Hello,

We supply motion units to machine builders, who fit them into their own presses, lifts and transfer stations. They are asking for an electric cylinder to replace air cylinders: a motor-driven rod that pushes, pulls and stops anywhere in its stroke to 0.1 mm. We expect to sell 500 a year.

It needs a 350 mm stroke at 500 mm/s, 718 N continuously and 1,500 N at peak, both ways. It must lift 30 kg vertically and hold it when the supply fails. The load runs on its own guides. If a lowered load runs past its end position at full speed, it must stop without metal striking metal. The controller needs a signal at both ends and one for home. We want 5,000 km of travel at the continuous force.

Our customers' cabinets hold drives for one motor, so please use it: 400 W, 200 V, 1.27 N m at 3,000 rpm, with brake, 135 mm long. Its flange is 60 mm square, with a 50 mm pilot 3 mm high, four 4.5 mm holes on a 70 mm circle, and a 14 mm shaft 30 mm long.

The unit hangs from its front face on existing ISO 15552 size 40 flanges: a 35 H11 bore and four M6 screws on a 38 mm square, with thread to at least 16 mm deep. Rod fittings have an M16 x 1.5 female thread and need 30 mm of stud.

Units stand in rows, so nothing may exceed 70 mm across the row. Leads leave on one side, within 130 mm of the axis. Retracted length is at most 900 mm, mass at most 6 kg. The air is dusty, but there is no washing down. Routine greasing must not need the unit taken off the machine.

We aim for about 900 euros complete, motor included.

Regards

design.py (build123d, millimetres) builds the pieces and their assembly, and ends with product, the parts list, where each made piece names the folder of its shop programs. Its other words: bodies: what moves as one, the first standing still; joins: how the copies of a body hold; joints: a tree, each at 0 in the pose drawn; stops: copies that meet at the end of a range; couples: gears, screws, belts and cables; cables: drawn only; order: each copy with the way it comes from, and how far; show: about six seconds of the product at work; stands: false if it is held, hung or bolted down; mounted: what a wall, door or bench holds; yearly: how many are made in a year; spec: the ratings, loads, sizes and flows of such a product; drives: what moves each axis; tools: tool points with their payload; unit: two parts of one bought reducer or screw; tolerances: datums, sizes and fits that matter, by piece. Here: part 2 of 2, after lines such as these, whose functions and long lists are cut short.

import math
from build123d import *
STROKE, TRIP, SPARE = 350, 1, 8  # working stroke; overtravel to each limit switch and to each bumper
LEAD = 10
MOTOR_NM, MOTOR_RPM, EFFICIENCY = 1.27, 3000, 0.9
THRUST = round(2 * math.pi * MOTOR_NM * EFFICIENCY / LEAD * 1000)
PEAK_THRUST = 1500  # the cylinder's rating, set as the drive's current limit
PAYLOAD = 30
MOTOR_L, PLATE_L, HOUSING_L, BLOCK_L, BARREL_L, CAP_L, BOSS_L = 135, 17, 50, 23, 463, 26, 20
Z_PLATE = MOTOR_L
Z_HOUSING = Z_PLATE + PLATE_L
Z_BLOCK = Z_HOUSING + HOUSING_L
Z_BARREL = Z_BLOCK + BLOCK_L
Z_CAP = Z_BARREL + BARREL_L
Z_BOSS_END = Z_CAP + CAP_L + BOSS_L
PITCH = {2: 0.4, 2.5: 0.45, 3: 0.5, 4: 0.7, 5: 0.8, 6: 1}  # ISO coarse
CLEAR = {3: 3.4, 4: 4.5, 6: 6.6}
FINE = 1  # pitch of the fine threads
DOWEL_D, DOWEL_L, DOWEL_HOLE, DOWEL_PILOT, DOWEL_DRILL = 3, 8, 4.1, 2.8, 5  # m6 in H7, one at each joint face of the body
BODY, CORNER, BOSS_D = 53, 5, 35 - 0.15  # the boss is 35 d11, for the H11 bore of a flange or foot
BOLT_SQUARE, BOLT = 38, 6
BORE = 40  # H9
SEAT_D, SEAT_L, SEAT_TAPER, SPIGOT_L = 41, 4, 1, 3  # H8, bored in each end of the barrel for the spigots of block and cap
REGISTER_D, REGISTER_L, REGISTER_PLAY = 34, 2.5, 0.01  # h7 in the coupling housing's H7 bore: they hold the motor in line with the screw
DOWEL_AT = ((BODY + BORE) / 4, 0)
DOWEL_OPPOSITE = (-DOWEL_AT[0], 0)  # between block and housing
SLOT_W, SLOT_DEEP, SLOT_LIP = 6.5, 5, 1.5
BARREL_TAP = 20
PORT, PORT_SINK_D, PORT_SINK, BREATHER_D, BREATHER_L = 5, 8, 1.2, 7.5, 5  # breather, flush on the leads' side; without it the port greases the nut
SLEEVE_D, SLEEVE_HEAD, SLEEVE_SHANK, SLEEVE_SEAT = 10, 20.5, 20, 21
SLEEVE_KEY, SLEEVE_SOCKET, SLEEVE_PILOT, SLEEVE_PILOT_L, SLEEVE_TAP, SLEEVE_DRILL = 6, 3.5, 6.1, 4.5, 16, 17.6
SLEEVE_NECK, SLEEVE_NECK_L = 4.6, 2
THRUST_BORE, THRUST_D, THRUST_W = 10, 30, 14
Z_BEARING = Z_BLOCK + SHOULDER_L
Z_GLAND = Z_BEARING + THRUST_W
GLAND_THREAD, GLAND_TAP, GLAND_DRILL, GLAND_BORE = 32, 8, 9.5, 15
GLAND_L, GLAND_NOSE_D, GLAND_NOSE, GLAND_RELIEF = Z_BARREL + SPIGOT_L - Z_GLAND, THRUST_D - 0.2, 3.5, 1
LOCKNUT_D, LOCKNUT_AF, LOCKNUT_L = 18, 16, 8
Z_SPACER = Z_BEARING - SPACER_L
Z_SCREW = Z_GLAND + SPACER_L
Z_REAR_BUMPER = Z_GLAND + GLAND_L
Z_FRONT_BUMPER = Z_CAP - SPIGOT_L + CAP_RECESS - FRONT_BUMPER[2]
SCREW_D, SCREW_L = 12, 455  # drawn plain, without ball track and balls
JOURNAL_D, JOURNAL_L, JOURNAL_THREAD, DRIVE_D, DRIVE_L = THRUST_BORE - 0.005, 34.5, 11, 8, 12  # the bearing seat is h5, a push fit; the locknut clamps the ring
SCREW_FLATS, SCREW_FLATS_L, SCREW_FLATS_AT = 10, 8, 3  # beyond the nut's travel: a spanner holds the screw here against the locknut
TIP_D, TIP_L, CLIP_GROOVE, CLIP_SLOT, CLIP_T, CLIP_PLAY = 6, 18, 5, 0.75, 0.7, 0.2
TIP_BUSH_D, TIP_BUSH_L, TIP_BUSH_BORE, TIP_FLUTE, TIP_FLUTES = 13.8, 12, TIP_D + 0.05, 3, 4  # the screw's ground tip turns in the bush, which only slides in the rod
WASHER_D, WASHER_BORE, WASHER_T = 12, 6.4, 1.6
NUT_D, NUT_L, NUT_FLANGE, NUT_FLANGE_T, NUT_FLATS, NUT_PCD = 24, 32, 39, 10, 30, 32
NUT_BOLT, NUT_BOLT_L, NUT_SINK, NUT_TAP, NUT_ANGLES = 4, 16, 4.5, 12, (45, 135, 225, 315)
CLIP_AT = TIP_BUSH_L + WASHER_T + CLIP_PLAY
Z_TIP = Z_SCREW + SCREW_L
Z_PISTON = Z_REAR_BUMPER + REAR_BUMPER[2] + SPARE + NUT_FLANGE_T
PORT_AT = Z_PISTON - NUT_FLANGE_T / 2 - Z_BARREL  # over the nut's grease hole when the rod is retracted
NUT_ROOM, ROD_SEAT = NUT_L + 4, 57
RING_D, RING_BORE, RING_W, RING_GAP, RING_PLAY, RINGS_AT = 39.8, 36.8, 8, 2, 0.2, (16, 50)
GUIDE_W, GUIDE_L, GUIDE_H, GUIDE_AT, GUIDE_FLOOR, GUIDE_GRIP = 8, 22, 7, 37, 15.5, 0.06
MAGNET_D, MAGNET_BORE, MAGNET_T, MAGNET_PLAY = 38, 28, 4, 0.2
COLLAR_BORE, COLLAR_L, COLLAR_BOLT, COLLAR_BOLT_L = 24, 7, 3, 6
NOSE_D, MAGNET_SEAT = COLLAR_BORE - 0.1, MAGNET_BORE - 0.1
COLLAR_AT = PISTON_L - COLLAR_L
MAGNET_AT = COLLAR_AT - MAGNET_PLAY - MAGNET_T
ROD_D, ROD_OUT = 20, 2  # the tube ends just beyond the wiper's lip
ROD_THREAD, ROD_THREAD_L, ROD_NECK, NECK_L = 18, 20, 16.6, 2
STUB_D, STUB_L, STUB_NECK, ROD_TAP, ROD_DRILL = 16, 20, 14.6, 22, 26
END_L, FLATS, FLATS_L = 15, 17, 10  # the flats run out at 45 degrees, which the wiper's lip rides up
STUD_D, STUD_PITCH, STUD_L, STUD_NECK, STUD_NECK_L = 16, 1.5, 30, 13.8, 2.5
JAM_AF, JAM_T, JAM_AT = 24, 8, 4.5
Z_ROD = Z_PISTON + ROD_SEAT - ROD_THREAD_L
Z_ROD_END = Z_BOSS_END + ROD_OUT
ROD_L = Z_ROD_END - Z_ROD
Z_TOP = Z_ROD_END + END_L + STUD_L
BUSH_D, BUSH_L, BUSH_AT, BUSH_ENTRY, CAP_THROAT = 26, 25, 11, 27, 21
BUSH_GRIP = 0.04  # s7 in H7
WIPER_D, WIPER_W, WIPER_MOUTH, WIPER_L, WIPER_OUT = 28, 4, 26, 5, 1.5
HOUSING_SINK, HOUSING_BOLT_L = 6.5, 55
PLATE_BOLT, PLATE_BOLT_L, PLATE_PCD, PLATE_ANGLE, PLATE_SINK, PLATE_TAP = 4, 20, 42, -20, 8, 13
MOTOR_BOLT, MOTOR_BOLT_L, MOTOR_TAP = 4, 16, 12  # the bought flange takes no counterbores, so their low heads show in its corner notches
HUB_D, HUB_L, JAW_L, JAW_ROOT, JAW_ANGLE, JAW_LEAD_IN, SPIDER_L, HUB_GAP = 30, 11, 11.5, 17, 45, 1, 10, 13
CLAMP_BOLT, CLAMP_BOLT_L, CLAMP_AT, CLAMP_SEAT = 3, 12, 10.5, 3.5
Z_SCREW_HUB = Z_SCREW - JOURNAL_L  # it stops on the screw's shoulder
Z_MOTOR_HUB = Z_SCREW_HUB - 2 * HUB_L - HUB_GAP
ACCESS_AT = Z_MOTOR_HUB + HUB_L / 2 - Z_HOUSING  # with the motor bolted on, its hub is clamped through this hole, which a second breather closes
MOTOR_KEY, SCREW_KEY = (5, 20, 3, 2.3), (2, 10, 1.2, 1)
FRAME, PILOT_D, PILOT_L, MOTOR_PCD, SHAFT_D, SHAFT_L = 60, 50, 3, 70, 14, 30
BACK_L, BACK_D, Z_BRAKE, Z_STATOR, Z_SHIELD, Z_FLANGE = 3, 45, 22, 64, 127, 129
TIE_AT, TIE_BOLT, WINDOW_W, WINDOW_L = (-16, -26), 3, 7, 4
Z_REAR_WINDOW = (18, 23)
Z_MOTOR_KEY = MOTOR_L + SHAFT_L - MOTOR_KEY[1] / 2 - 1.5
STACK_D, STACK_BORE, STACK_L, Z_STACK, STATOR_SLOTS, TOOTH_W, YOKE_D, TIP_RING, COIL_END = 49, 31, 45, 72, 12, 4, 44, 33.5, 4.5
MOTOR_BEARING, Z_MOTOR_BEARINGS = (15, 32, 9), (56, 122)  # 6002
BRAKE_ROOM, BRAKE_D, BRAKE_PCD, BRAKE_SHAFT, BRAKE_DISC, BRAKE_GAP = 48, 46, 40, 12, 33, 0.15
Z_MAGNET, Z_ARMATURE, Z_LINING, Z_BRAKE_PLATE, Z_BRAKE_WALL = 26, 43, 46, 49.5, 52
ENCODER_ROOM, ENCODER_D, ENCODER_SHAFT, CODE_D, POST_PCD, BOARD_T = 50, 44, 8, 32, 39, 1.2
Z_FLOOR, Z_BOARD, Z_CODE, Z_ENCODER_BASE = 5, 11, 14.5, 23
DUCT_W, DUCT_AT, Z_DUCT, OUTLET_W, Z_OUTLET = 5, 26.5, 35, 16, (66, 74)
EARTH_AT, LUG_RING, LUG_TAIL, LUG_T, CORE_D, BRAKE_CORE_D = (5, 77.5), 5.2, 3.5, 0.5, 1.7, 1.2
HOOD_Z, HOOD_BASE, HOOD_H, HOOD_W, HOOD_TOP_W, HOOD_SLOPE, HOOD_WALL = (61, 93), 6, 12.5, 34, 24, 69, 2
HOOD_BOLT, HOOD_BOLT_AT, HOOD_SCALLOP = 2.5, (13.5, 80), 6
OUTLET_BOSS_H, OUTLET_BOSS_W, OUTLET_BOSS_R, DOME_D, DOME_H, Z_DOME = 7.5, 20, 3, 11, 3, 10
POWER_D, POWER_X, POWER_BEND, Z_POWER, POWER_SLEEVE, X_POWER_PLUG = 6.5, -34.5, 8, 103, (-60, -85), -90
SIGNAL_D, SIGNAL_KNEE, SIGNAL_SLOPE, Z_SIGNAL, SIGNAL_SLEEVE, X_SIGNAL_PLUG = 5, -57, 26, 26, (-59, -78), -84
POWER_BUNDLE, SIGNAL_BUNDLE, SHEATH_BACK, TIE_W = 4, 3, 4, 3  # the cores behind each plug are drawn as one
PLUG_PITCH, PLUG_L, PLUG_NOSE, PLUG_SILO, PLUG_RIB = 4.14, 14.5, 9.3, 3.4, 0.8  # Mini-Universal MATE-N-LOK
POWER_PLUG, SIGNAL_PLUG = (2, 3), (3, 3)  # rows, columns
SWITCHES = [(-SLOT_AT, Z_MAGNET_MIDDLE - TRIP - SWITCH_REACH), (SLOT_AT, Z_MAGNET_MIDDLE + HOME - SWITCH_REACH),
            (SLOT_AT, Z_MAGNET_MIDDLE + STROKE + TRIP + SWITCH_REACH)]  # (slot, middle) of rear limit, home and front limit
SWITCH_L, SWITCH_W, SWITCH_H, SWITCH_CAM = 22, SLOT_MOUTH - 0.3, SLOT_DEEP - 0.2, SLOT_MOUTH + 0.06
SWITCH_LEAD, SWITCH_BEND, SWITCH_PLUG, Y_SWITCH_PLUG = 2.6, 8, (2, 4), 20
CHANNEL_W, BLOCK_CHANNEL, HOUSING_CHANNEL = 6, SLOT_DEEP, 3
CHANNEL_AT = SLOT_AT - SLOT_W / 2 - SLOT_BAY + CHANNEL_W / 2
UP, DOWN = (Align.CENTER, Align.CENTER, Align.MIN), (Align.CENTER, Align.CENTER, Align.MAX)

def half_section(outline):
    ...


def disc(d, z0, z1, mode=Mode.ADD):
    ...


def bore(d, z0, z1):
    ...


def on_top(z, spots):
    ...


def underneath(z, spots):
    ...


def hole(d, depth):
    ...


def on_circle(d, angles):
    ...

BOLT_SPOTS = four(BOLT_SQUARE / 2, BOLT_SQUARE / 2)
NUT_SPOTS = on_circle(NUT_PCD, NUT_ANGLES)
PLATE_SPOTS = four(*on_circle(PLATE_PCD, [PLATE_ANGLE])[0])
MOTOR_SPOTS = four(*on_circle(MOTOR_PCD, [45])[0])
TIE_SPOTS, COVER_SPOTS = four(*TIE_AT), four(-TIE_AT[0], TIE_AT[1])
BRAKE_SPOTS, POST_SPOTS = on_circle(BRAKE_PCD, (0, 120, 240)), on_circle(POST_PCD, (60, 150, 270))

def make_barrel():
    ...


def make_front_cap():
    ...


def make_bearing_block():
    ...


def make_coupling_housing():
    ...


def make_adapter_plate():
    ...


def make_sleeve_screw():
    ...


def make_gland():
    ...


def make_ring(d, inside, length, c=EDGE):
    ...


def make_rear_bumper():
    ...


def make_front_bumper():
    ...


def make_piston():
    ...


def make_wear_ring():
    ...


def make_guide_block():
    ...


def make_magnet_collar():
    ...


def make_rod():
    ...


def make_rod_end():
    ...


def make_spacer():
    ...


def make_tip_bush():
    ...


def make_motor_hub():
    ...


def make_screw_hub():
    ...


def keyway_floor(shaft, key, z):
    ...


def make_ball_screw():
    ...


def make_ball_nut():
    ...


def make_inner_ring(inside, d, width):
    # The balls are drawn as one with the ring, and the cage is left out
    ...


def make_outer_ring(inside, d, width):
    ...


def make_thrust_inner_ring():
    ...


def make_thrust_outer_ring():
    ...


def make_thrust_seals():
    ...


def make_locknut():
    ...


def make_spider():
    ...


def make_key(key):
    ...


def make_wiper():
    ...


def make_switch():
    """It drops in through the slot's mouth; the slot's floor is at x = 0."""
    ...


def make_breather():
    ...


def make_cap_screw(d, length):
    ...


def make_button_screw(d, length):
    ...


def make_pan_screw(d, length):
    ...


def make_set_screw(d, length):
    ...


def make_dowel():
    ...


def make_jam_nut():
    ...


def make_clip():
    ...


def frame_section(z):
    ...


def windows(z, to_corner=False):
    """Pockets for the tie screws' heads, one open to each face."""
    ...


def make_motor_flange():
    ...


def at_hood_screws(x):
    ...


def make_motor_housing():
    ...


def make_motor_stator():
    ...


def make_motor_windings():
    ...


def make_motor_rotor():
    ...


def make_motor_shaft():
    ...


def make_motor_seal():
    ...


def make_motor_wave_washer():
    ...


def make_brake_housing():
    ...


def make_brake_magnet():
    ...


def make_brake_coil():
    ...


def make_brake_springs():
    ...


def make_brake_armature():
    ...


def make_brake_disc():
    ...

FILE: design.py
def make_encoder_base():
    with BuildPart() as base:
        disc(BRAKE_D, Z_ENCODER_BASE, Z_MAGNET)
        bore(BRAKE_SHAFT + 2, Z_ENCODER_BASE, Z_MAGNET)
        with on_top(0, POST_SPOTS):
            disc(4.5, Z_BOARD + BOARD_T, Z_ENCODER_BASE)
        with underneath(Z_BOARD + BOARD_T, POST_SPOTS):
            hole(2, 6)
        with underneath(Z_ENCODER_BASE, BRAKE_SPOTS):
            hole(CLEAR[TIE_BOLT], Z_MAGNET - Z_ENCODER_BASE)
        with Locations((0, CODE_D / 2 - 3, 0)):
            disc(5, Z_CODE + 2, Z_ENCODER_BASE)  # light source
    return base.part


def make_encoder_disc():
    with BuildPart() as code:
        disc(CODE_D, Z_CODE, Z_CODE + 0.8)
        disc(ENCODER_SHAFT + 6, Z_CODE, Z_ENCODER_BASE - 1)
        bore(ENCODER_SHAFT, Z_CODE, Z_ENCODER_BASE)
    return code.part


def make_encoder_board():
    with BuildPart() as board:
        disc(ENCODER_D, Z_BOARD, Z_BOARD + BOARD_T)
        with underneath(Z_BOARD, POST_SPOTS):
            hole(2.2, BOARD_T)
        with Locations((0, CODE_D / 2 - 3, Z_BOARD + BOARD_T)):
            Box(6, 5, 1.5, align=UP)
        for x, y, length, width, high in ((2, 0, 10, 10, 1.4), (-7, 9, 5, 4, 1.5), (13, -6, 4, 5, 1.5), (-6, -10, 3, 3, 1), (-18, 0, 6, 11, 4)):
            with Locations((x, y, Z_BOARD)):
                Box(length, width, high, align=DOWN)  # processor, line driver, memory, regulator, socket
    return board.part


def signal_at(x):
    """A point of the encoder lead's sloping run."""
    return [x, 0, Z_SIGNAL - (x - SIGNAL_KNEE) * math.tan(math.radians(SIGNAL_SLOPE))]


def make_encoder_cover():
    side, top = -FRAME / 2 - OUTLET_BOSS_H, BACK_D - 2 * BACK_L
    with BuildPart() as cover:
        extrude(frame_section(BACK_L), amount=Z_BRAKE - BACK_L)
        Cone(top / 2, BACK_D / 2, BACK_L, align=UP)
        with BuildSketch(Plane.XZ) as boss:
            Polygon((side, 0), (-top / 2 + 4, 0), (-top / 2 + 4, Z_BRAKE), (side, Z_BRAKE), align=None)
            fillet(boss.vertices().group_by(Axis.X)[0], OUTLET_BOSS_R)
        extrude(amount=OUTLET_BOSS_W / 2, both=True)
        ball = (DOME_D**2 / 4 + DOME_H**2) / (2 * DOME_H)
        with Locations((side - DOME_H + ball, 0, Z_DOME)):
            Sphere(ball)
        bore(ENCODER_ROOM, Z_FLOOR, Z_BRAKE)
        extrude(windows(Z_BRAKE, to_corner=True), amount=Z_REAR_WINDOW[0] - Z_BRAKE, mode=Mode.SUBTRACT)
        with underneath(BACK_L, COVER_SPOTS):
            hole(CLEAR[TIE_BOLT], Z_BRAKE - BACK_L)
        with Locations(Location(signal_at(-ENCODER_D / 2), (0, 90 + SIGNAL_SLOPE, 0))):
            hole(SIGNAL_D + 0.2, FRAME / 2)
    return cover.part


def make_power_hood():
    (low, high), face = HOOD_Z, -FRAME / 2
    step, top, half = face - HOOD_BASE, face - HOOD_H, HOOD_W / 2
    with BuildPart() as hood:
        with BuildSketch(Plane.XY.offset(low)):
            Polygon((face, -half), (face, half), (step + 0.7, half), (step, half - 0.7), (top, HOOD_TOP_W / 2), (top, -HOOD_TOP_W / 2), (step, 0.7 - half), (step + 0.7, -half), align=None)
        extrude(amount=high - low, dir=(0, 0, 1))
        with BuildSketch(Plane.XZ):
            Polygon((step + 1, low), (top, HOOD_SLOPE), (top, low), align=None)
        extrude(amount=half, both=True, mode=Mode.SUBTRACT)
        with BuildSketch(Plane.XZ):
            Polygon((face, low + HOOD_WALL), (step + 1.5, low + HOOD_WALL), (top + HOOD_WALL, HOOD_SLOPE + 1), (top + HOOD_WALL, high - 1.5 * HOOD_WALL), (face, high - 1.5 * HOOD_WALL), align=None)
        extrude(amount=OUTLET_W / 2 + 0.5, both=True, mode=Mode.SUBTRACT)
        with BuildSketch(Plane.YZ.offset(step)):
            with Locations(*[(side * (HOOD_BOLT_AT[0] + HOOD_SCALLOP / 2), HOOD_BOLT_AT[1]) for side in (1, -1)]):
                SlotCenterToCenter(HOOD_SCALLOP, HOOD_SCALLOP)
        extrude(amount=-HOOD_H, mode=Mode.SUBTRACT)
        with Locations(*at_hood_screws(step)):
            hole(HOOD_BOLT + 0.3, HOOD_BASE)
        with Locations((POWER_X, 0, high)):
            hole(POWER_D + 0.2, 3 * HOOD_WALL)
    return hood.part


def make_motor_screws():
    """Tie screws at both ends of the stator housing, and those of the brake and the encoder's board."""
    front, rear, brake, board = make_cap_screw(TIE_BOLT, 12), make_cap_screw(TIE_BOLT, 50), make_cap_screw(TIE_BOLT, 35), make_pan_screw(2, 5)
    with BuildPart() as screws:
        with on_top(MOTOR_L - WINDOW_L, TIE_SPOTS):
            add(front)
        for screw, z, spots in ((rear, Z_REAR_WINDOW[1], TIE_SPOTS), (brake, Z_ENCODER_BASE, BRAKE_SPOTS), (board, Z_BOARD, POST_SPOTS)):
            with underneath(z, spots):
                add(screw)
    return screws.part


def make_cover_screws():
    back, hood = make_pan_screw(TIE_BOLT, 25), make_pan_screw(HOOD_BOLT, 10)
    with BuildPart() as screws:
        with underneath(BACK_L, COVER_SPOTS):
            add(back)
        with Locations(*at_hood_screws(-FRAME / 2 - HOOD_BASE)):
            add(hood)
    return screws.part


def make_toothed_washer():
    with BuildPart() as washer:
        with BuildSketch(Plane.YZ.offset(-FRAME / 2)), Locations(EARTH_AT):
            Circle(LUG_RING / 2)
            Circle(HOOD_BOLT / 2 + 0.1, mode=Mode.SUBTRACT)
            with PolarLocations(LUG_RING / 2, 8):
                Rectangle(1.4, 0.8, mode=Mode.SUBTRACT)
        extrude(amount=-LUG_T)
    return washer.part


def make_earth_lug():
    """Ring terminal and its screw, on the housing under the power lead's cover."""
    screw = make_pan_screw(HOOD_BOLT, 5)
    with BuildPart() as lug:
        with BuildSketch(Plane.YZ.offset(-FRAME / 2 - LUG_T)), Locations(EARTH_AT):
            Circle(LUG_RING / 2)
            Rectangle(LUG_RING / 2, LUG_TAIL, align=(Align.CENTER, Align.MIN))
        extrude(amount=-LUG_T)
        with Locations(Location((-FRAME / 2 - 2 * LUG_T, *EARTH_AT), (0, -90, 0))):
            add(screw)
    return lug.part


def make_lead_sleeve(d, bundle, span):
    """Shrink sleeve with its tie, from the sheath down onto the cores, along z toward the plug."""
    length = span[0] - span[1]
    neck, tie = length - SHEATH_BACK, length - SHEATH_BACK - TIE_W
    with BuildPart() as sleeve:
        revolve(half_section([(d + 1, 0), (d + 1, tie), (d + 2, tie), (d + 2, neck), (d + 1, neck), (bundle + 1.5, neck + 2), (bundle + 1.5, length),
                              (bundle, length), (bundle, neck + 1), (d, neck), (d, 0)]), axis=Axis.Z)
    return sleeve.part


def make_plug(rows, columns, ribbed=False):
    """Its leads enter at x = 0, its contacts point to -x, its latch lies below."""
    high, wide = rows * PLUG_PITCH + 1.7, columns * PLUG_PITCH + 1.7
    under = -high / 2
    with BuildPart() as plug:
        Box(PLUG_L, wide, high, align=(Align.MAX, Align.CENTER, Align.CENTER))
        Box(1, wide, high + 2, align=(Align.MAX, Align.CENTER, Align.CENTER))
        if ribbed:
            with Locations(*[(0, side * (wide - PLUG_RIB) / 2, 0) for side in (1, -1)]):
                Box(PLUG_L, PLUG_RIB, high + PLUG_RIB, align=(Align.MAX, Align.CENTER, Align.CENTER))
        with BuildSketch(Plane.YZ.offset(-PLUG_L)):
            with GridLocations(PLUG_PITCH, PLUG_PITCH, columns, rows):
                Rectangle(PLUG_SILO, PLUG_SILO)
                Circle(1.1, mode=Mode.SUBTRACT)
            with Locations((-((columns - 1) * PLUG_PITCH + PLUG_SILO) / 2, ((rows - 1) * PLUG_PITCH + PLUG_SILO) / 2)):
                Rectangle(1.4, 1.4, rotation=45, mode=Mode.SUBTRACT)  # keying
        extrude(amount=-PLUG_NOSE)
        with BuildSketch(Plane.XZ):
            Polygon((-12, under), (-14, under), (-14, under - 1.6), (-17.5, under - 1.6), (-17.5, under - 0.5), (-19.3, under - 0.9), (-19.3, under - 2.8),
                    (-8.5, under - 2.8), (-8, under - 3.8), (-6.5, under - 3.8), (-6.5, under - 2.6), (-8, under - 1.6), (-12, under - 1.6), align=None)
        extrude(amount=2, both=True)
    return plug.part


if __name__ == "__main__":
    def at(z, x=0, y=0, turn=0):
        return Location((x, y, z), (0, 0, turn))

    def flipped(z, x=0, y=0):
        return Location((x, y, z), (180, 0, 0))

    def in_slot(y, z):
        return at(z, SLOT_DEEP - BODY / 2, y, 180)

    motor_hub, screw_hub = at(Z_MOTOR_HUB), at(Z_SCREW_HUB, turn=90) * flipped(0)
    screw, piston = at(Z_SCREW, turn=90), at(Z_PISTON, turn=90)
    clamp = Location((CLAMP_SEAT, CLAMP_AT, HUB_L / 2), (0, 90, 0))
    z_collar = Z_PISTON + COLLAR_AT
    sleeve_screw, dowel = make_sleeve_screw(), make_dowel()

    assembly = Compound(children=[
        at(Z_BARREL) * make_barrel(),  # Barrel-1
        at(Z_CAP) * make_front_cap(),  # Front cap-1
        at(Z_BLOCK) * make_bearing_block(),  # Bearing block-1
        at(Z_HOUSING) * make_coupling_housing(),  # Coupling housing-1
        at(Z_PLATE) * make_adapter_plate(),  # Adapter plate-1
        *[flipped(Z_BLOCK + SLEEVE_SEAT, *p) * sleeve_screw for p in BOLT_SPOTS],  # Sleeve screw
        *[at(Z_CAP + CAP_L - SLEEVE_SEAT, *p) * sleeve_screw for p in BOLT_SPOTS],  # Sleeve screw
        *[at(z - DOWEL_L / 2, *p) * dowel for z, p in ((Z_HOUSING, DOWEL_AT), (Z_BLOCK, DOWEL_OPPOSITE), (Z_BARREL, DOWEL_AT), (Z_CAP, DOWEL_AT))],  # Dowel
        *[flipped(Z_HOUSING + HOUSING_SINK, *p) * make_cap_screw(BOLT, HOUSING_BOLT_L) for p in BOLT_SPOTS],  # Housing screw
        *[flipped(Z_PLATE + PLATE_SINK, *p) * make_cap_screw(PLATE_BOLT, PLATE_BOLT_L) for p in PLATE_SPOTS],  # Plate screw
        *[flipped(Z_FLANGE, *p) * make_button_screw(MOTOR_BOLT, MOTOR_BOLT_L) for p in MOTOR_SPOTS],  # Mounting screw
        at(Z_CAP + BUSH_AT) * make_ring(BUSH_D + BUSH_GRIP, ROD_D, BUSH_L, 0.6),  # Rod bush-1
        at(Z_BOSS_END - WIPER_L) * make_wiper(),  # Wiper-1
        at(Z_FRONT_BUMPER) * make_front_bumper(),  # Front bumper-1
        at(Z_REAR_BUMPER) * make_rear_bumper(),  # Rear bumper-1
        at(Z_GLAND) * make_gland(),  # Gland-1
        at(Z_BEARING) * make_thrust_outer_ring(),  # Thrust bearing outer ring-1
        at(Z_BEARING) * make_thrust_inner_ring(),  # Thrust bearing inner ring-1
        at(Z_BEARING) * make_thrust_seals(),  # Thrust bearing seals-1
        Location((PORT_SINK - BODY / 2, 0, Z_BARREL + PORT_AT), (0, -90, 0)) * make_breather(),  # Breather-1
        Location((BODY / 2 - PORT_SINK, CLAMP_AT, Z_HOUSING + ACCESS_AT), (0, 90, 0)) * make_breather(),  # Breather-2
        *[in_slot(y, z) * make_switch() for y, z in SWITCHES],  # Magnetic switch
        at(Z_POWER, X_POWER_PLUG, Y_SWITCH_PLUG) * make_plug(*SWITCH_PLUG),  # Switch plug-1

        screw * make_ball_screw(),  # Ball screw-1
        *[at(z) * make_spacer() for z in (Z_SPACER, Z_GLAND)],  # Spacer
        at(Z_SPACER - LOCKNUT_L) * make_locknut(),  # Locknut-1
        at(Z_TIP + CLIP_PLAY / 2) * make_tip_bush(),  # Tip bush-1
        at(Z_TIP + CLIP_AT - WASHER_T) * make_ring(WASHER_D, WASHER_BORE, WASHER_T, 0),  # Tip washer-1
        at(Z_TIP + CLIP_AT) * make_clip(),  # Tip clip-1
        screw * keyway_floor(DRIVE_D, SCREW_KEY, -JOURNAL_L - DRIVE_L / 2).location * make_key(SCREW_KEY),  # Screw key-1
        screw_hub * make_screw_hub(),  # Screw hub-1
        at(Z_MOTOR_HUB + HUB_L + (HUB_GAP - SPIDER_L) / 2) * make_spider(),  # Spider-1
        motor_hub * make_motor_hub(),  # Motor hub-1
        *[hub * clamp * make_cap_screw(CLAMP_BOLT, CLAMP_BOLT_L) for hub in (motor_hub, screw_hub)],  # Clamp screw
        keyway_floor(SHAFT_D, MOTOR_KEY, Z_MOTOR_KEY).location * make_key(MOTOR_KEY),  # Drive key-1

        at(Z_PISTON, turn=180) * make_ball_nut(),  # Ball nut-1
        piston * make_piston(),  # Piston-1
        *[flipped(Z_PISTON - NUT_FLANGE_T + NUT_SINK, *p) * make_cap_screw(NUT_BOLT, NUT_BOLT_L) for p in NUT_SPOTS],  # Nut screw
        *[at(Z_PISTON + z + RING_PLAY / 2, turn=turn) * make_wear_ring() for z, turn in zip(RINGS_AT, (90, 270))],  # Wear ring
        *[piston * Location((side * GUIDE_FLOOR, 0, GUIDE_AT), (0, side * 90, 0)) * make_guide_block() for side in (1, -1)],  # Guide block
        at(Z_PISTON + MAGNET_AT) * make_ring(MAGNET_D, MAGNET_BORE, MAGNET_T),  # Magnet ring-1
        at(z_collar) * make_magnet_collar(),  # Magnet collar-1
        Location((NOSE_D / 2 + COLLAR_BOLT_L, 0, z_collar + COLLAR_L / 2), (0, 90, 0)) * make_set_screw(COLLAR_BOLT, COLLAR_BOLT_L),  # Collar screw-1
        at(Z_ROD) * make_rod(),  # Rod-1
        at(Z_ROD_END) * make_rod_end(),  # Rod end-1
        at(Z_ROD_END + END_L + JAM_AT) * make_jam_nut(),  # Jam nut-1

        make_motor_flange(),  # Motor flange-1
        make_motor_housing(),  # Motor housing-1
        make_motor_stator(),  # Motor stator-1
        make_motor_windings(),  # Motor windings-1
        make_motor_rotor(),  # Motor rotor-1
        make_motor_shaft(),  # Motor shaft-1
        make_motor_seal(),  # Motor shaft seal-1
        at(Z_MOTOR_BEARINGS[0]) * make_outer_ring(*MOTOR_BEARING),  # Motor rear bearing outer ring-1
        at(Z_MOTOR_BEARINGS[0]) * make_inner_ring(*MOTOR_BEARING),  # Motor rear bearing inner ring-1
        at(Z_MOTOR_BEARINGS[1]) * make_outer_ring(*MOTOR_BEARING),  # Motor front bearing outer ring-1
        at(Z_MOTOR_BEARINGS[1]) * make_inner_ring(*MOTOR_BEARING),  # Motor front bearing inner ring-1
        make_motor_wave_washer(),  # Motor wave washer-1
        make_brake_housing(),  # Brake housing-1
        make_brake_magnet(),  # Brake magnet-1
        make_brake_coil(),  # Brake coil-1
        make_brake_springs(),  # Brake springs-1
        make_brake_armature(),  # Brake armature-1
        make_brake_disc(),  # Brake disc-1
        make_encoder_base(),  # Encoder base-1
        make_encoder_disc(),  # Encoder disc-1
        make_encoder_board(),  # Encoder board-1
        make_encoder_cover(),  # Encoder cover-1
        make_power_hood(),  # Power lead cover-1
        make_motor_screws(),  # Motor screws-1
        make_cover_screws(),  # Cover screws-1
        make_earth_lug(),  # Earth lug-1
        make_toothed_washer(),  # Toothed washer-1
        Location((POWER_SLEEVE[0], 0, Z_POWER), (0, -90, 0)) * make_lead_sleeve(POWER_D, POWER_BUNDLE, POWER_SLEEVE),  # Power lead sleeve-1
        Location((SIGNAL_SLEEVE[0], 0, Z_SIGNAL), (0, -90, 0)) * make_lead_sleeve(SIGNAL_D, SIGNAL_BUNDLE, SIGNAL_SLEEVE),  # Encoder lead sleeve-1
        at(Z_POWER, X_POWER_PLUG) * make_plug(*POWER_PLUG),  # Power plug-1
        at(Z_SIGNAL, X_SIGNAL_PLUG) * make_plug(*SIGNAL_PLUG, ribbed=True),  # Encoder plug-1
    ])


def copies(name, last, first=1):
    return [f"{name}-{k}" for k in range(first, last + 1)]


def thread(male, d, pitch, z0, z1, x=0, y=0):
    return {"male": male, "d": d, "pitch": pitch, "from": [x, y, z0], "to": [x, y, z1]}


def made(folder, material, finish, **more):
    return {"folder": folder, "material": material, "finish": finish, **more}


def bought(name, material, finish, grams, **more):
    return {"bought": name, "material": material, "finish": finish, "grams": grams, **more}


def register_fit(z):
    return {"at": [(REGISTER_D - REGISTER_PLAY) / 2, 0, z], "size": [-0.015, REGISTER_PLAY], "position": 0.02}


def put(what, way=None, travel=0):
    step = {"put": what if isinstance(what, list) else [what]}
    return {**step, "from": way, "travel": travel} if way else step


MOTOR = "AC servo motor 200 V 400 W, 1.27 N m, 3000 rpm, frame 60, with 24 V brake of 1.27 N m and 17-bit encoder"
BALL_SCREW = "ball screw and nut 12 x 10, class C7, 520 long, ends machined, flange trimmed to 39 and counterbored, 6.3 kN"
THRUST_BEARING = "double-row angular contact ball bearing 3200 A-2RS 10 x 30 x 14, sealed, 7.6 kN"
COUPLING = "backlash-free jaw coupling size 14, 30 x 35, clamp hubs with keyways for 14 and 8, spider 98 Shore A, 12.5 N m"
SWITCH = "set of three drop-in magnetic cylinder switches 24 V 0.1 A, solid state, normally closed, each with its own clamp, their 3-wire leads made up to one 8-way plug"
ALLOY, ANODISED, WHITE, WHITE_PLASTIC = "aluminium 6061-T6", "#eeeeec anodised aluminium", "#eeeeec paint", "#eeeeec plastic"

# The motor's pieces: material, finish, grams
MOTOR_CASE = {
    "Motor flange": ("aluminium A380", WHITE, 68),
    "Motor housing": ("aluminium 6063-T6", WHITE, 215),
    "Motor stator": ("electrical steel M270-35A", "steel", 245),
    "Motor windings": ("copper", "copper", 110),
    "Motor shaft seal": ("rubber NBR", "black rubber", 3),
    "Motor rear bearing outer ring": ("bearing steel 100Cr6", "bright steel", 16),
    "Motor front bearing outer ring": ("bearing steel 100Cr6", "bright steel", 16),
    "Motor wave washer": ("spring steel", "blackened steel", 1),
    "Brake housing": ("aluminium A380", WHITE, 185),
    "Brake magnet": ("mild steel S235", "zinc steel", 164),
    "Brake coil": ("copper", "copper", 35),
    "Brake springs": ("spring steel", "bright steel", 1),
    "Brake armature": ("mild steel S235", "grey steel", 32),
    "Encoder base": ("PBT-GF30", "black plastic", 8),
    "Encoder board": ("FR4", "green plastic", 5),
    "Encoder cover": ("PBT-GF30", WHITE_PLASTIC, 50),
    "Power lead cover": ("PBT-GF30", WHITE_PLASTIC, 10),
    "Motor screws": ("steel", "zinc steel", 23),
    "Cover screws": ("steel", "blackened steel", 7),
    "Earth lug": ("brass C260", "brass", 0.5),
    "Toothed washer": ("spring steel", "zinc steel", 0.05),
    "Power lead sleeve": ("PVC", "black rubber", 0.5),
    "Encoder lead sleeve": ("PVC", "black rubber", 0.3),
    "Power plug": ("PA6 V0", WHITE_PLASTIC, 4),
    "Encoder plug": ("PA6 V0", WHITE_PLASTIC, 5),
}
MOTOR_ROTOR = {
    "Motor rotor": ("steel with neodymium magnets", "nickel", 145),
    "Motor shaft": ("steel C45", "bright steel", 210),
    "Motor rear bearing inner ring": ("bearing steel 100Cr6", "bright steel", 14),
    "Motor front bearing inner ring": ("bearing steel 100Cr6", "bright steel", 14),
    "Brake disc": ("friction lining", "black plastic", 6),
    "Encoder disc": ("stainless steel 304", "bright steel", 10),
}
MOTOR_PIECES = MOTOR_CASE | MOTOR_ROTOR

FRONT, REAR, OUT = [0, 0, 1], [0, 0, -1], [-1, 0, 0]
SLOPE_WAY = [-math.cos(math.radians(SIGNAL_SLOPE)), 0, math.sin(math.radians(SIGNAL_SLOPE))]
Z_SHEATH = HOOD_Z[1] - 2 * HOOD_WALL


def core(finish, d, *points):
    return {"d": d, "finish": finish, "through": [["frame", list(p), list(way)] for p, way in points]}


def in_sheath(angle):
    x, y = on_circle(POWER_D - CORE_D - 1, [angle])[0]
    return (POWER_X + x, y, Z_SHEATH), FRONT


def phase_lead(finish, y, angle):
    x, z = -math.sqrt(YOKE_D**2 / 4 - y**2), Z_STACK - 2
    return core(finish, CORE_D, ((x, y, z), OUT), ((-FRAME / 2 + 1, y, z), OUT), ((POWER_X - 1.5, y, z + 7), FRONT), in_sheath(angle))


def brake_lead(y, angle):
    return core("yellow rubber", BRAKE_CORE_D, ((-BRAKE_DISC / 2, y, Z_DUCT), OUT), ((1 - BRAKE_D / 2, y, Z_DUCT), OUT), ((-DUCT_AT, y, Z_DUCT + 4.5), FRONT),
                ((-DUCT_AT, y, Z_OUTLET[0] - 2), FRONT), ((-FRAME / 2 + 0.5, y, Z_OUTLET[0] + 5), [-0.7, 0, 0.7]), ((-FRAME / 2 - 2.5, y, Z_OUTLET[1] + 4), FRONT), in_sheath(angle))


def switch_lead(switch, lane, place):
    """From the switch to its lane of the channel, and on to its place among the three at the plug."""
    (slot, middle), step = switch, SWITCH_LEAD + 0.2
    y, end, z = math.copysign(CHANNEL_AT, slot) + lane * step, Y_SWITCH_PLUG + place * step, middle - SWITCH_L / 2
    in_slot, in_channel, on_motor = (SLOT_DEEP + SLOT_LIP - BODY) / 2, HOUSING_CHANNEL - (BODY + step) / 2, -(FRAME + step) / 2
    down = [(SLOT_DEEP - (BODY + SWITCH_H) / 2, slot, z), (in_slot, y, z - 2 * SWITCH_BEND), (in_slot, y, Z_BARREL), (in_channel, y, Z_BLOCK),
            (in_channel, y, Z_HOUSING + 2 * SWITCH_BEND), (on_motor, y, Z_HOUSING), (on_motor, end, Z_POWER + SWITCH_BEND)]
    return core("black rubber", SWITCH_LEAD, *[(p, REAR) for p in down], ((on_motor - SWITCH_BEND, end, Z_POWER), OUT), ((X_POWER_PLUG, end, Z_POWER), OUT))


product = {
    "name": "Inline servo rod cylinder, size 40, stroke 350",
    "yearly": 500,
    "pieces": {
        "Barrel": made("barrel", "aluminium 6063-T6", ANODISED,
                       threads=[*[thread(False, BOLT, PITCH[BOLT], *z, *p) for p in BOLT_SPOTS for z in ((0, BARREL_TAP), (BARREL_L, BARREL_L - BARREL_TAP))],
                                {"male": False, "d": PORT, "pitch": PITCH[PORT], "from": [PORT_SINK - BODY / 2, 0, PORT_AT], "to": [-BORE / 2, 0, PORT_AT]}]),
        "Front cap": made("front_cap", ALLOY, ANODISED),
        "Bearing block": made("bearing_block", ALLOY, ANODISED, threads=[thread(False, GLAND_THREAD, FINE, BLOCK_L + SPIGOT_L, BLOCK_L + SPIGOT_L - GLAND_TAP)]),
        "Coupling housing": made("coupling_housing", ALLOY, ANODISED),
        "Adapter plate": made("adapter_plate", ALLOY, ANODISED),

        "Sleeve screw": made("sleeve_screw", "alloy steel 42CrMo4", "zinc steel",
                             threads=[thread(True, BOLT, PITCH[BOLT], -SLEEVE_SHANK, -SLEEVE_NECK_L), thread(False, BOLT, PITCH[BOLT], SLEEVE_HEAD - SLEEVE_PILOT_L, SLEEVE_HEAD - SLEEVE_TAP)]),
        "Gland": made("gland", "steel C45", "blackened steel", threads=[thread(True, GLAND_THREAD, FINE, GLAND_NOSE, GLAND_L)]),
        "Spacer": made("spacer", "steel C45", "blackened steel"),
        "Rear bumper": made("rear_bumper", "rubber NBR", "black rubber"),
        "Front bumper": made("front_bumper", "rubber NBR", "black rubber"),
        "Piston": made("piston", ALLOY, "aluminium", threads=[thread(False, ROD_THREAD, FINE, ROD_SEAT, NUT_ROOM)]),
        "Wear ring": made("wear_ring", "acetal (POM)", "white plastic", flexible=True),
        "Guide block": made("guide_block", "acetal (POM)", "white plastic"),
        "Magnet collar": made("magnet_collar", ALLOY, "aluminium"),
        "Rod": made("rod", "steel C45", "chrome", threads=[thread(True, ROD_THREAD, FINE, 0, ROD_THREAD_L - NECK_L), thread(False, STUB_D, FINE, ROD_L, ROD_L - ROD_TAP)]),
        "Rod end": made("rod_end", "steel C45", "nickel", threads=[thread(True, STUB_D, FINE, -STUB_L, -NECK_L), thread(True, STUD_D, STUD_PITCH, END_L + STUD_L, END_L + STUD_NECK_L)]),
        "Tip bush": made("tip_bush", "acetal (POM)", "white plastic"),

        **{name: bought(MOTOR, *row) for name, row in MOTOR_PIECES.items()},
        "Ball screw": bought(BALL_SCREW, "bearing steel", "bright steel", 385,
                             threads=[thread(True, SCREW_D, LEAD, 0, SCREW_L - SCREW_FLATS_AT - SCREW_FLATS_L), thread(True, THRUST_BORE, FINE, -JOURNAL_L, JOURNAL_THREAD - JOURNAL_L)]),
        "Ball nut": bought(BALL_SCREW, "bearing steel", "grey steel", 135, threads=[thread(False, SCREW_D, LEAD, -NUT_FLANGE_T, NUT_L)]),
        "Thrust bearing outer ring": bought(THRUST_BEARING, "bearing steel", "bright steel", 26),
        "Thrust bearing inner ring": bought(THRUST_BEARING, "bearing steel", "bright steel", 22),
        "Thrust bearing seals": bought(THRUST_BEARING, "rubber NBR", "black rubber", 1),
        "Locknut": bought("bearing locknut M10 x 1 with locking screw", "steel C45", "blackened steel", 10, threads=[thread(False, THRUST_BORE, FINE, 0, LOCKNUT_L)]),
        "Motor hub": bought(COUPLING, "aluminium", "aluminium", 18),
        "Screw hub": bought(COUPLING, "aluminium", "aluminium", 21),
        "Spider": bought(COUPLING, "polyurethane", "red rubber", 5),
        "Clamp screw": bought(COUPLING, "steel", "blackened steel", 1),
        "Rod bush": bought("sintered bronze bush 20 x 26 x 25", "sintered bronze SINT-A50, oil-soaked", "bronze", 36),
        "Wiper": bought("rod wiper seal 20 x 28 x 4/7", "rubber NBR", "black rubber", 2),
        "Magnet ring": bought("bonded neodymium ring magnet 38 x 28 x 4, magnetised along", "bonded neodymium", "dark grey plastic", 12),
        "Magnetic switch": bought(SWITCH, "PA6", "black plastic", 1),
        "Switch plug": bought(SWITCH, "PA6 V0", WHITE_PLASTIC, 5),
        "Breather": bought("flat breather plug M5, sintered bronze, slotted head", "sintered bronze", "bronze", 0.8, threads=[thread(True, PORT, PITCH[PORT], 0, -BREATHER_L)]),
        "Drive key": bought("parallel key DIN6885 A 5 x 5 x 20, steel C45", "steel C45", "bright steel", 3.7),
        "Screw key": bought("parallel key DIN6885 A 2 x 2 x 10, steel C45", "steel C45", "bright steel", 0.3),
        "Dowel": {"bought": f"ISO2338 {DOWEL_D}x{DOWEL_L}"},
        "Housing screw": {"bought": f"ISO4762 M{BOLT}x{HOUSING_BOLT_L}"},
        "Plate screw": {"bought": f"ISO4762 M{PLATE_BOLT}x{PLATE_BOLT_L}"},
        "Mounting screw": {"bought": f"ISO7380 M{MOTOR_BOLT}x{MOTOR_BOLT_L}", "finish": "zinc steel"},
        "Nut screw": {"bought": f"ISO4762 M{NUT_BOLT}x{NUT_BOLT_L}"},
        "Collar screw": {"bought": f"ISO4026 M{COLLAR_BOLT}x{COLLAR_BOLT_L}"},
        "Tip washer": {"bought": f"ISO7089 M{TIP_D}"},
        "Tip clip": {"bought": f"DIN6799 {CLIP_GROOVE}"},
        "Jam nut": {"bought": f"ISO4035 M{STUD_D}x{STUD_PITCH}", "finish": "zinc steel"},
    },
    "bodies": {
        "frame": ["Barrel-1"],
        "spindle": ["Ball screw-1", "Thrust bearing inner ring-1", *copies("Spacer", 2), "Locknut-1", "Tip washer-1", "Tip clip-1", "Screw key-1", "Screw hub-1",
                    "Spider-1", "Motor hub-1", *copies("Clamp screw", 2), "Drive key-1", *[f"{name}-1" for name in MOTOR_ROTOR]],
        "tip bush": ["Tip bush-1"],
        "rod": ["Ball nut-1", "Piston-1", *copies("Nut screw", 4), *copies("Wear ring", 2), *copies("Guide block", 2), "Magnet ring-1", "Magnet collar-1", "Collar screw-1",
                "Rod-1", "Rod end-1", "Jam nut-1"],
    },
    # The rod's two threads, the gland and all of the cylinder's screws are set with locking compound; only the rod's bond in the piston is listed
    # Screw, tip journal, bore and the rod's inside are greased at assembly. The barrel shuts the guide blocks in, and the clip backs the tip bush.
    "joins": [
        ["Rod bush-1", "Front cap-1", "press"], ["Wiper-1", "Front cap-1", "snap"], ["Front bumper-1", "Front cap-1", "glue"], ["Rear bumper-1", "Gland-1", "glue"],
        ["Dowel-1", "Coupling housing-1", "press"], ["Dowel-2", "Bearing block-1", "press"], ["Dowel-3", "Bearing block-1", "press"], ["Dowel-4", "Barrel-1", "press"],
        *[[ring, "Piston-1", "snap"] for ring in copies("Wear ring", 2)], *[[block, "Piston-1", "press"] for block in copies("Guide block", 2)],
        ["Rod-1", "Piston-1", "glue"], ["Magnet ring-1", "Piston-1", "glue"], ["Tip clip-1", "Ball screw-1", "snap"],
        ["Screw key-1", "Ball screw-1", "press"], ["Drive key-1", "Motor shaft-1", "press"],
        ["Screw hub-1", "Ball screw-1", "clamp"], ["Motor hub-1", "Motor shaft-1", "clamp"],
        *[[switch, "Barrel-1", "clamp"] for switch in copies("Magnetic switch", 3)],  # a quarter turn locks its cam under the slot's lips; the cam is drawn round
    ],
    "joints": [
        {"name": "stroke", "type": "slide", "on": "frame", "moves": "rod", "at": [0, 0, Z_CAP], "axis": FRONT, "range": [-SPARE, STROKE + SPARE]},
        {"name": "spindle", "type": "hinge", "on": "frame", "moves": "spindle", "at": [0, 0, Z_BEARING + THRUST_W / 2], "axis": FRONT},
        {"name": "tip bush", "type": "hinge", "on": "spindle", "moves": "tip bush", "at": [0, 0, Z_TIP + TIP_BUSH_L / 2], "axis": FRONT},
    ],
    "couples": [{"follows": "spindle", "drive": "stroke", "ratio": -360 / LEAD, "between": ["Ball screw-1", "Ball nut-1"], "unit": True}],
    "stops": [{"joint": "stroke", "at": -SPARE, "between": ["Ball nut-1", "Rear bumper-1"]}, {"joint": "stroke", "at": STROKE + SPARE, "between": ["Magnet collar-1", "Front bumper-1"]}],
    "drives": [{"joint": "stroke", "by": ["Motor stator-1", "Motor rotor-1"], "rated": THRUST, "peak": PEAK_THRUST, "speed": MOTOR_RPM * LEAD / 60, "brake": True}],
    "tools": [{"on": "Rod end-1", "at": [0, 0, Z_TOP], "payload_kg": PAYLOAD}],
    # The drive, the 24 V supply and the stop circuit stand in the machine's cabinet; the cables end at their plugs.
    # There the drive has a 10 A breaker and a braking resistor for the 135 W of a lowered load; the 24 V are fused at 2 A.
    # Motor: the drive's U, V, W and earth, 200 V, 2.4 A rated, 7.2 A peak; 0.75 mm2 cores of the power lead, six-way plug for 9 A.
    # Brake: 24 V, 0.3 A from the drive's brake output; the other two cores of the power lead. It closes without current.
    # Encoder: 5 V, 0.15 A and serial data from the drive's encoder input; shielded encoder lead, nine-way plug.
    # Rear limit, home and front limit: 24 V, 10 mA each, to three inputs of the drive, normally closed; three leads with a common 0 V to the eight-way plug, which fits neither motor socket.
    # A tripped limit brakes the rod at the peak thrust; the drive then lets it move only away from that end.
    # The stop button has the drive brake the rod, and then opens both safe-torque-off channels and the brake's 24 V.
    "cables": [
        core("black rubber", POWER_D, ((POWER_X, 0, Z_SHEATH), FRONT), ((POWER_X, 0, Z_POWER - POWER_BEND), FRONT), ((POWER_X - POWER_BEND, 0, Z_POWER), OUT), ((POWER_SLEEVE[1] + SHEATH_BACK, 0, Z_POWER), OUT)),
        core("black rubber", POWER_BUNDLE, ((POWER_SLEEVE[1] + SHEATH_BACK, 0, Z_POWER), OUT), ((X_POWER_PLUG, 0, Z_POWER), OUT)),
        core("black rubber", SIGNAL_D, (signal_at(-ENCODER_ROOM / 2), SLOPE_WAY), (signal_at(SIGNAL_KNEE + 4), SLOPE_WAY), ((SIGNAL_KNEE - 4, 0, Z_SIGNAL), OUT), ((SIGNAL_SLEEVE[1] + SHEATH_BACK, 0, Z_SIGNAL), OUT)),
        core("black rubber", SIGNAL_BUNDLE, ((SIGNAL_SLEEVE[1] + SHEATH_BACK, 0, Z_SIGNAL), OUT), ((X_SIGNAL_PLUG, 0, Z_SIGNAL), OUT)),
        core("grey rubber", SIGNAL_BUNDLE, (signal_at(1 - ENCODER_D / 2), SLOPE_WAY), (signal_at(-ENCODER_ROOM / 2), SLOPE_WAY)),
        phase_lead("red rubber", -5, 240), phase_lead("white rubber", -3, 180), phase_lead("black rubber", 3, 120),
        core("green rubber", CORE_D, ((-FRAME / 2 - 3 * LUG_T, EARTH_AT[0], EARTH_AT[1] + LUG_TAIL), FRONT), in_sheath(60)),
        brake_lead(-0.7, 300), brake_lead(0.7, 0),
        switch_lead(SWITCHES[0], 0, -1), switch_lead(SWITCHES[1], 0.5, 1), switch_lead(SWITCHES[2], -0.5, 0),
    ],
    "order": [
        put("Bearing block-1"),
        put(["Thrust bearing outer ring-1", "Thrust bearing inner ring-1", "Thrust bearing seals-1"], FRONT, 30),
        put("Gland-1", FRONT, 20), put("Rear bumper-1", FRONT, 10),
        put("Dowel-3", FRONT, 15), put("Dowel-2", REAR, 15),
        {"group": "piston", "steps": [
            put("Piston-1"), put("Wear ring-1", REAR, 30), put("Wear ring-2", FRONT, 30), put("Guide block-1", [0, 1, 0], 15), put("Guide block-2", [0, -1, 0], 15),
            put("Magnet ring-1", FRONT, 20), put("Magnet collar-1", FRONT, 20), put("Collar screw-1", [1, 0, 0], 10)]},
        {"group": "screw", "steps": [put(["Ball screw-1", "Ball nut-1"]), put("@piston", FRONT, 450), put(copies("Nut screw", 4), REAR, 30), put("Spacer-2", REAR, 50)]},
        # The journal slides into the bearing by hand; a spanner holds the screw's flats while the locknut is tightened.
        put("@screw", FRONT, 70), put("Spacer-1", REAR, 35), put("Locknut-1", REAR, 30),
        put("Tip bush-1", FRONT, 25), put("Tip washer-1", FRONT, 15), put("Tip clip-1", OUT, 15),
        # Both threads of the rod are tightened between the rod end's flats and the ball nut's, before the guide blocks are in their tracks.
        {"group": "rod", "steps": [put("Rod-1"), put("Rod end-1", FRONT, 25)]}, put("@rod", FRONT, 420),
        put("Barrel-1", FRONT, 570), put(copies("Sleeve screw", 4), REAR, 45), put("Dowel-4", FRONT, 15),
        {"group": "cap", "steps": [put("Front cap-1"), put("Rod bush-1", REAR, 45), put("Wiper-1", FRONT, 15), put("Front bumper-1", REAR, 10)]},
        put("@cap", FRONT, 110), put(copies("Sleeve screw", 8, 5), FRONT, 45), put("Jam nut-1", FRONT, 35),
        put("Screw key-1", [0, 1, 0], 10), put(["Screw hub-1", "Spider-1", "Motor hub-1", *copies("Clamp screw", 2)], REAR, 20),
        put("Coupling housing-1", REAR, 55), put(copies("Housing screw", 4), REAR, 70), put("Dowel-1", REAR, 15),
        put("Adapter plate-1", REAR, 15), put(copies("Plate screw", 4), REAR, 35),
        # With the brake released, the motor's key is turned to the access hole, as the coupling's keyway is; the shaft slides into the loose hub, which is clamped last.
        {"group": "motor", "steps": [put([f"{name}-1" for name in MOTOR_PIECES]), put("Drive key-1", [1, 0, 0], 10)]},
        put("@motor", REAR, 50), put(copies("Mounting screw", 4), REAR, 20),
        put("Breather-1", OUT, 10), put("Breather-2", [1, 0, 0], 10), put([*copies("Magnetic switch", 3), "Switch plug-1"], OUT, 10),
    ],
    "show": [{"move": {"stroke": STROKE}, "seconds": 1.5}, {"move": {"stroke": STROKE - 60}, "seconds": 0.7}, {"move": {"stroke": STROKE}, "seconds": 1},
             {"move": {"stroke": STROKE / 2}, "seconds": 1.2}, {"move": {"stroke": 0}, "seconds": 1.2}],
    "stands": False,
    "mounted": ["Front cap-1"],
    "tolerances": {
        "Bearing block": {"features": [register_fit(-REGISTER_L / 2)]},
        "Adapter plate": {"features": [register_fit(PLATE_L + REGISTER_L / 2)]},
        "Front cap": {"features": [{"at": [BOSS_D / 2, 0, CAP_L + BOSS_L / 2], "size": [-0.09, 0.06]}]},
    },
    "spec": {"grams": 4900, "volts": 200, "watts": 400, "size": [None, FRAME, Z_TOP],
             "mates": [["Rod end-1", f"M{STUD_D}x{STUD_PITCH}"], ["Front cap-1", f"holes {BOLT_SQUARE}"], ["Adapter plate-1", f"PCD {MOTOR_PCD}"]],
             "work": [{"drive": "stroke", "by": "motor", "out": "stroke", "travel": STROKE, "newtons": PAYLOAD * 10, "rated": THRUST}],
             "loads": [{"on": "Rod end-1", "newtons": PEAK_THRUST, "way": way, "at": [0, 0, Z_TOP]} for way in (REAR, FRONT)]},
}
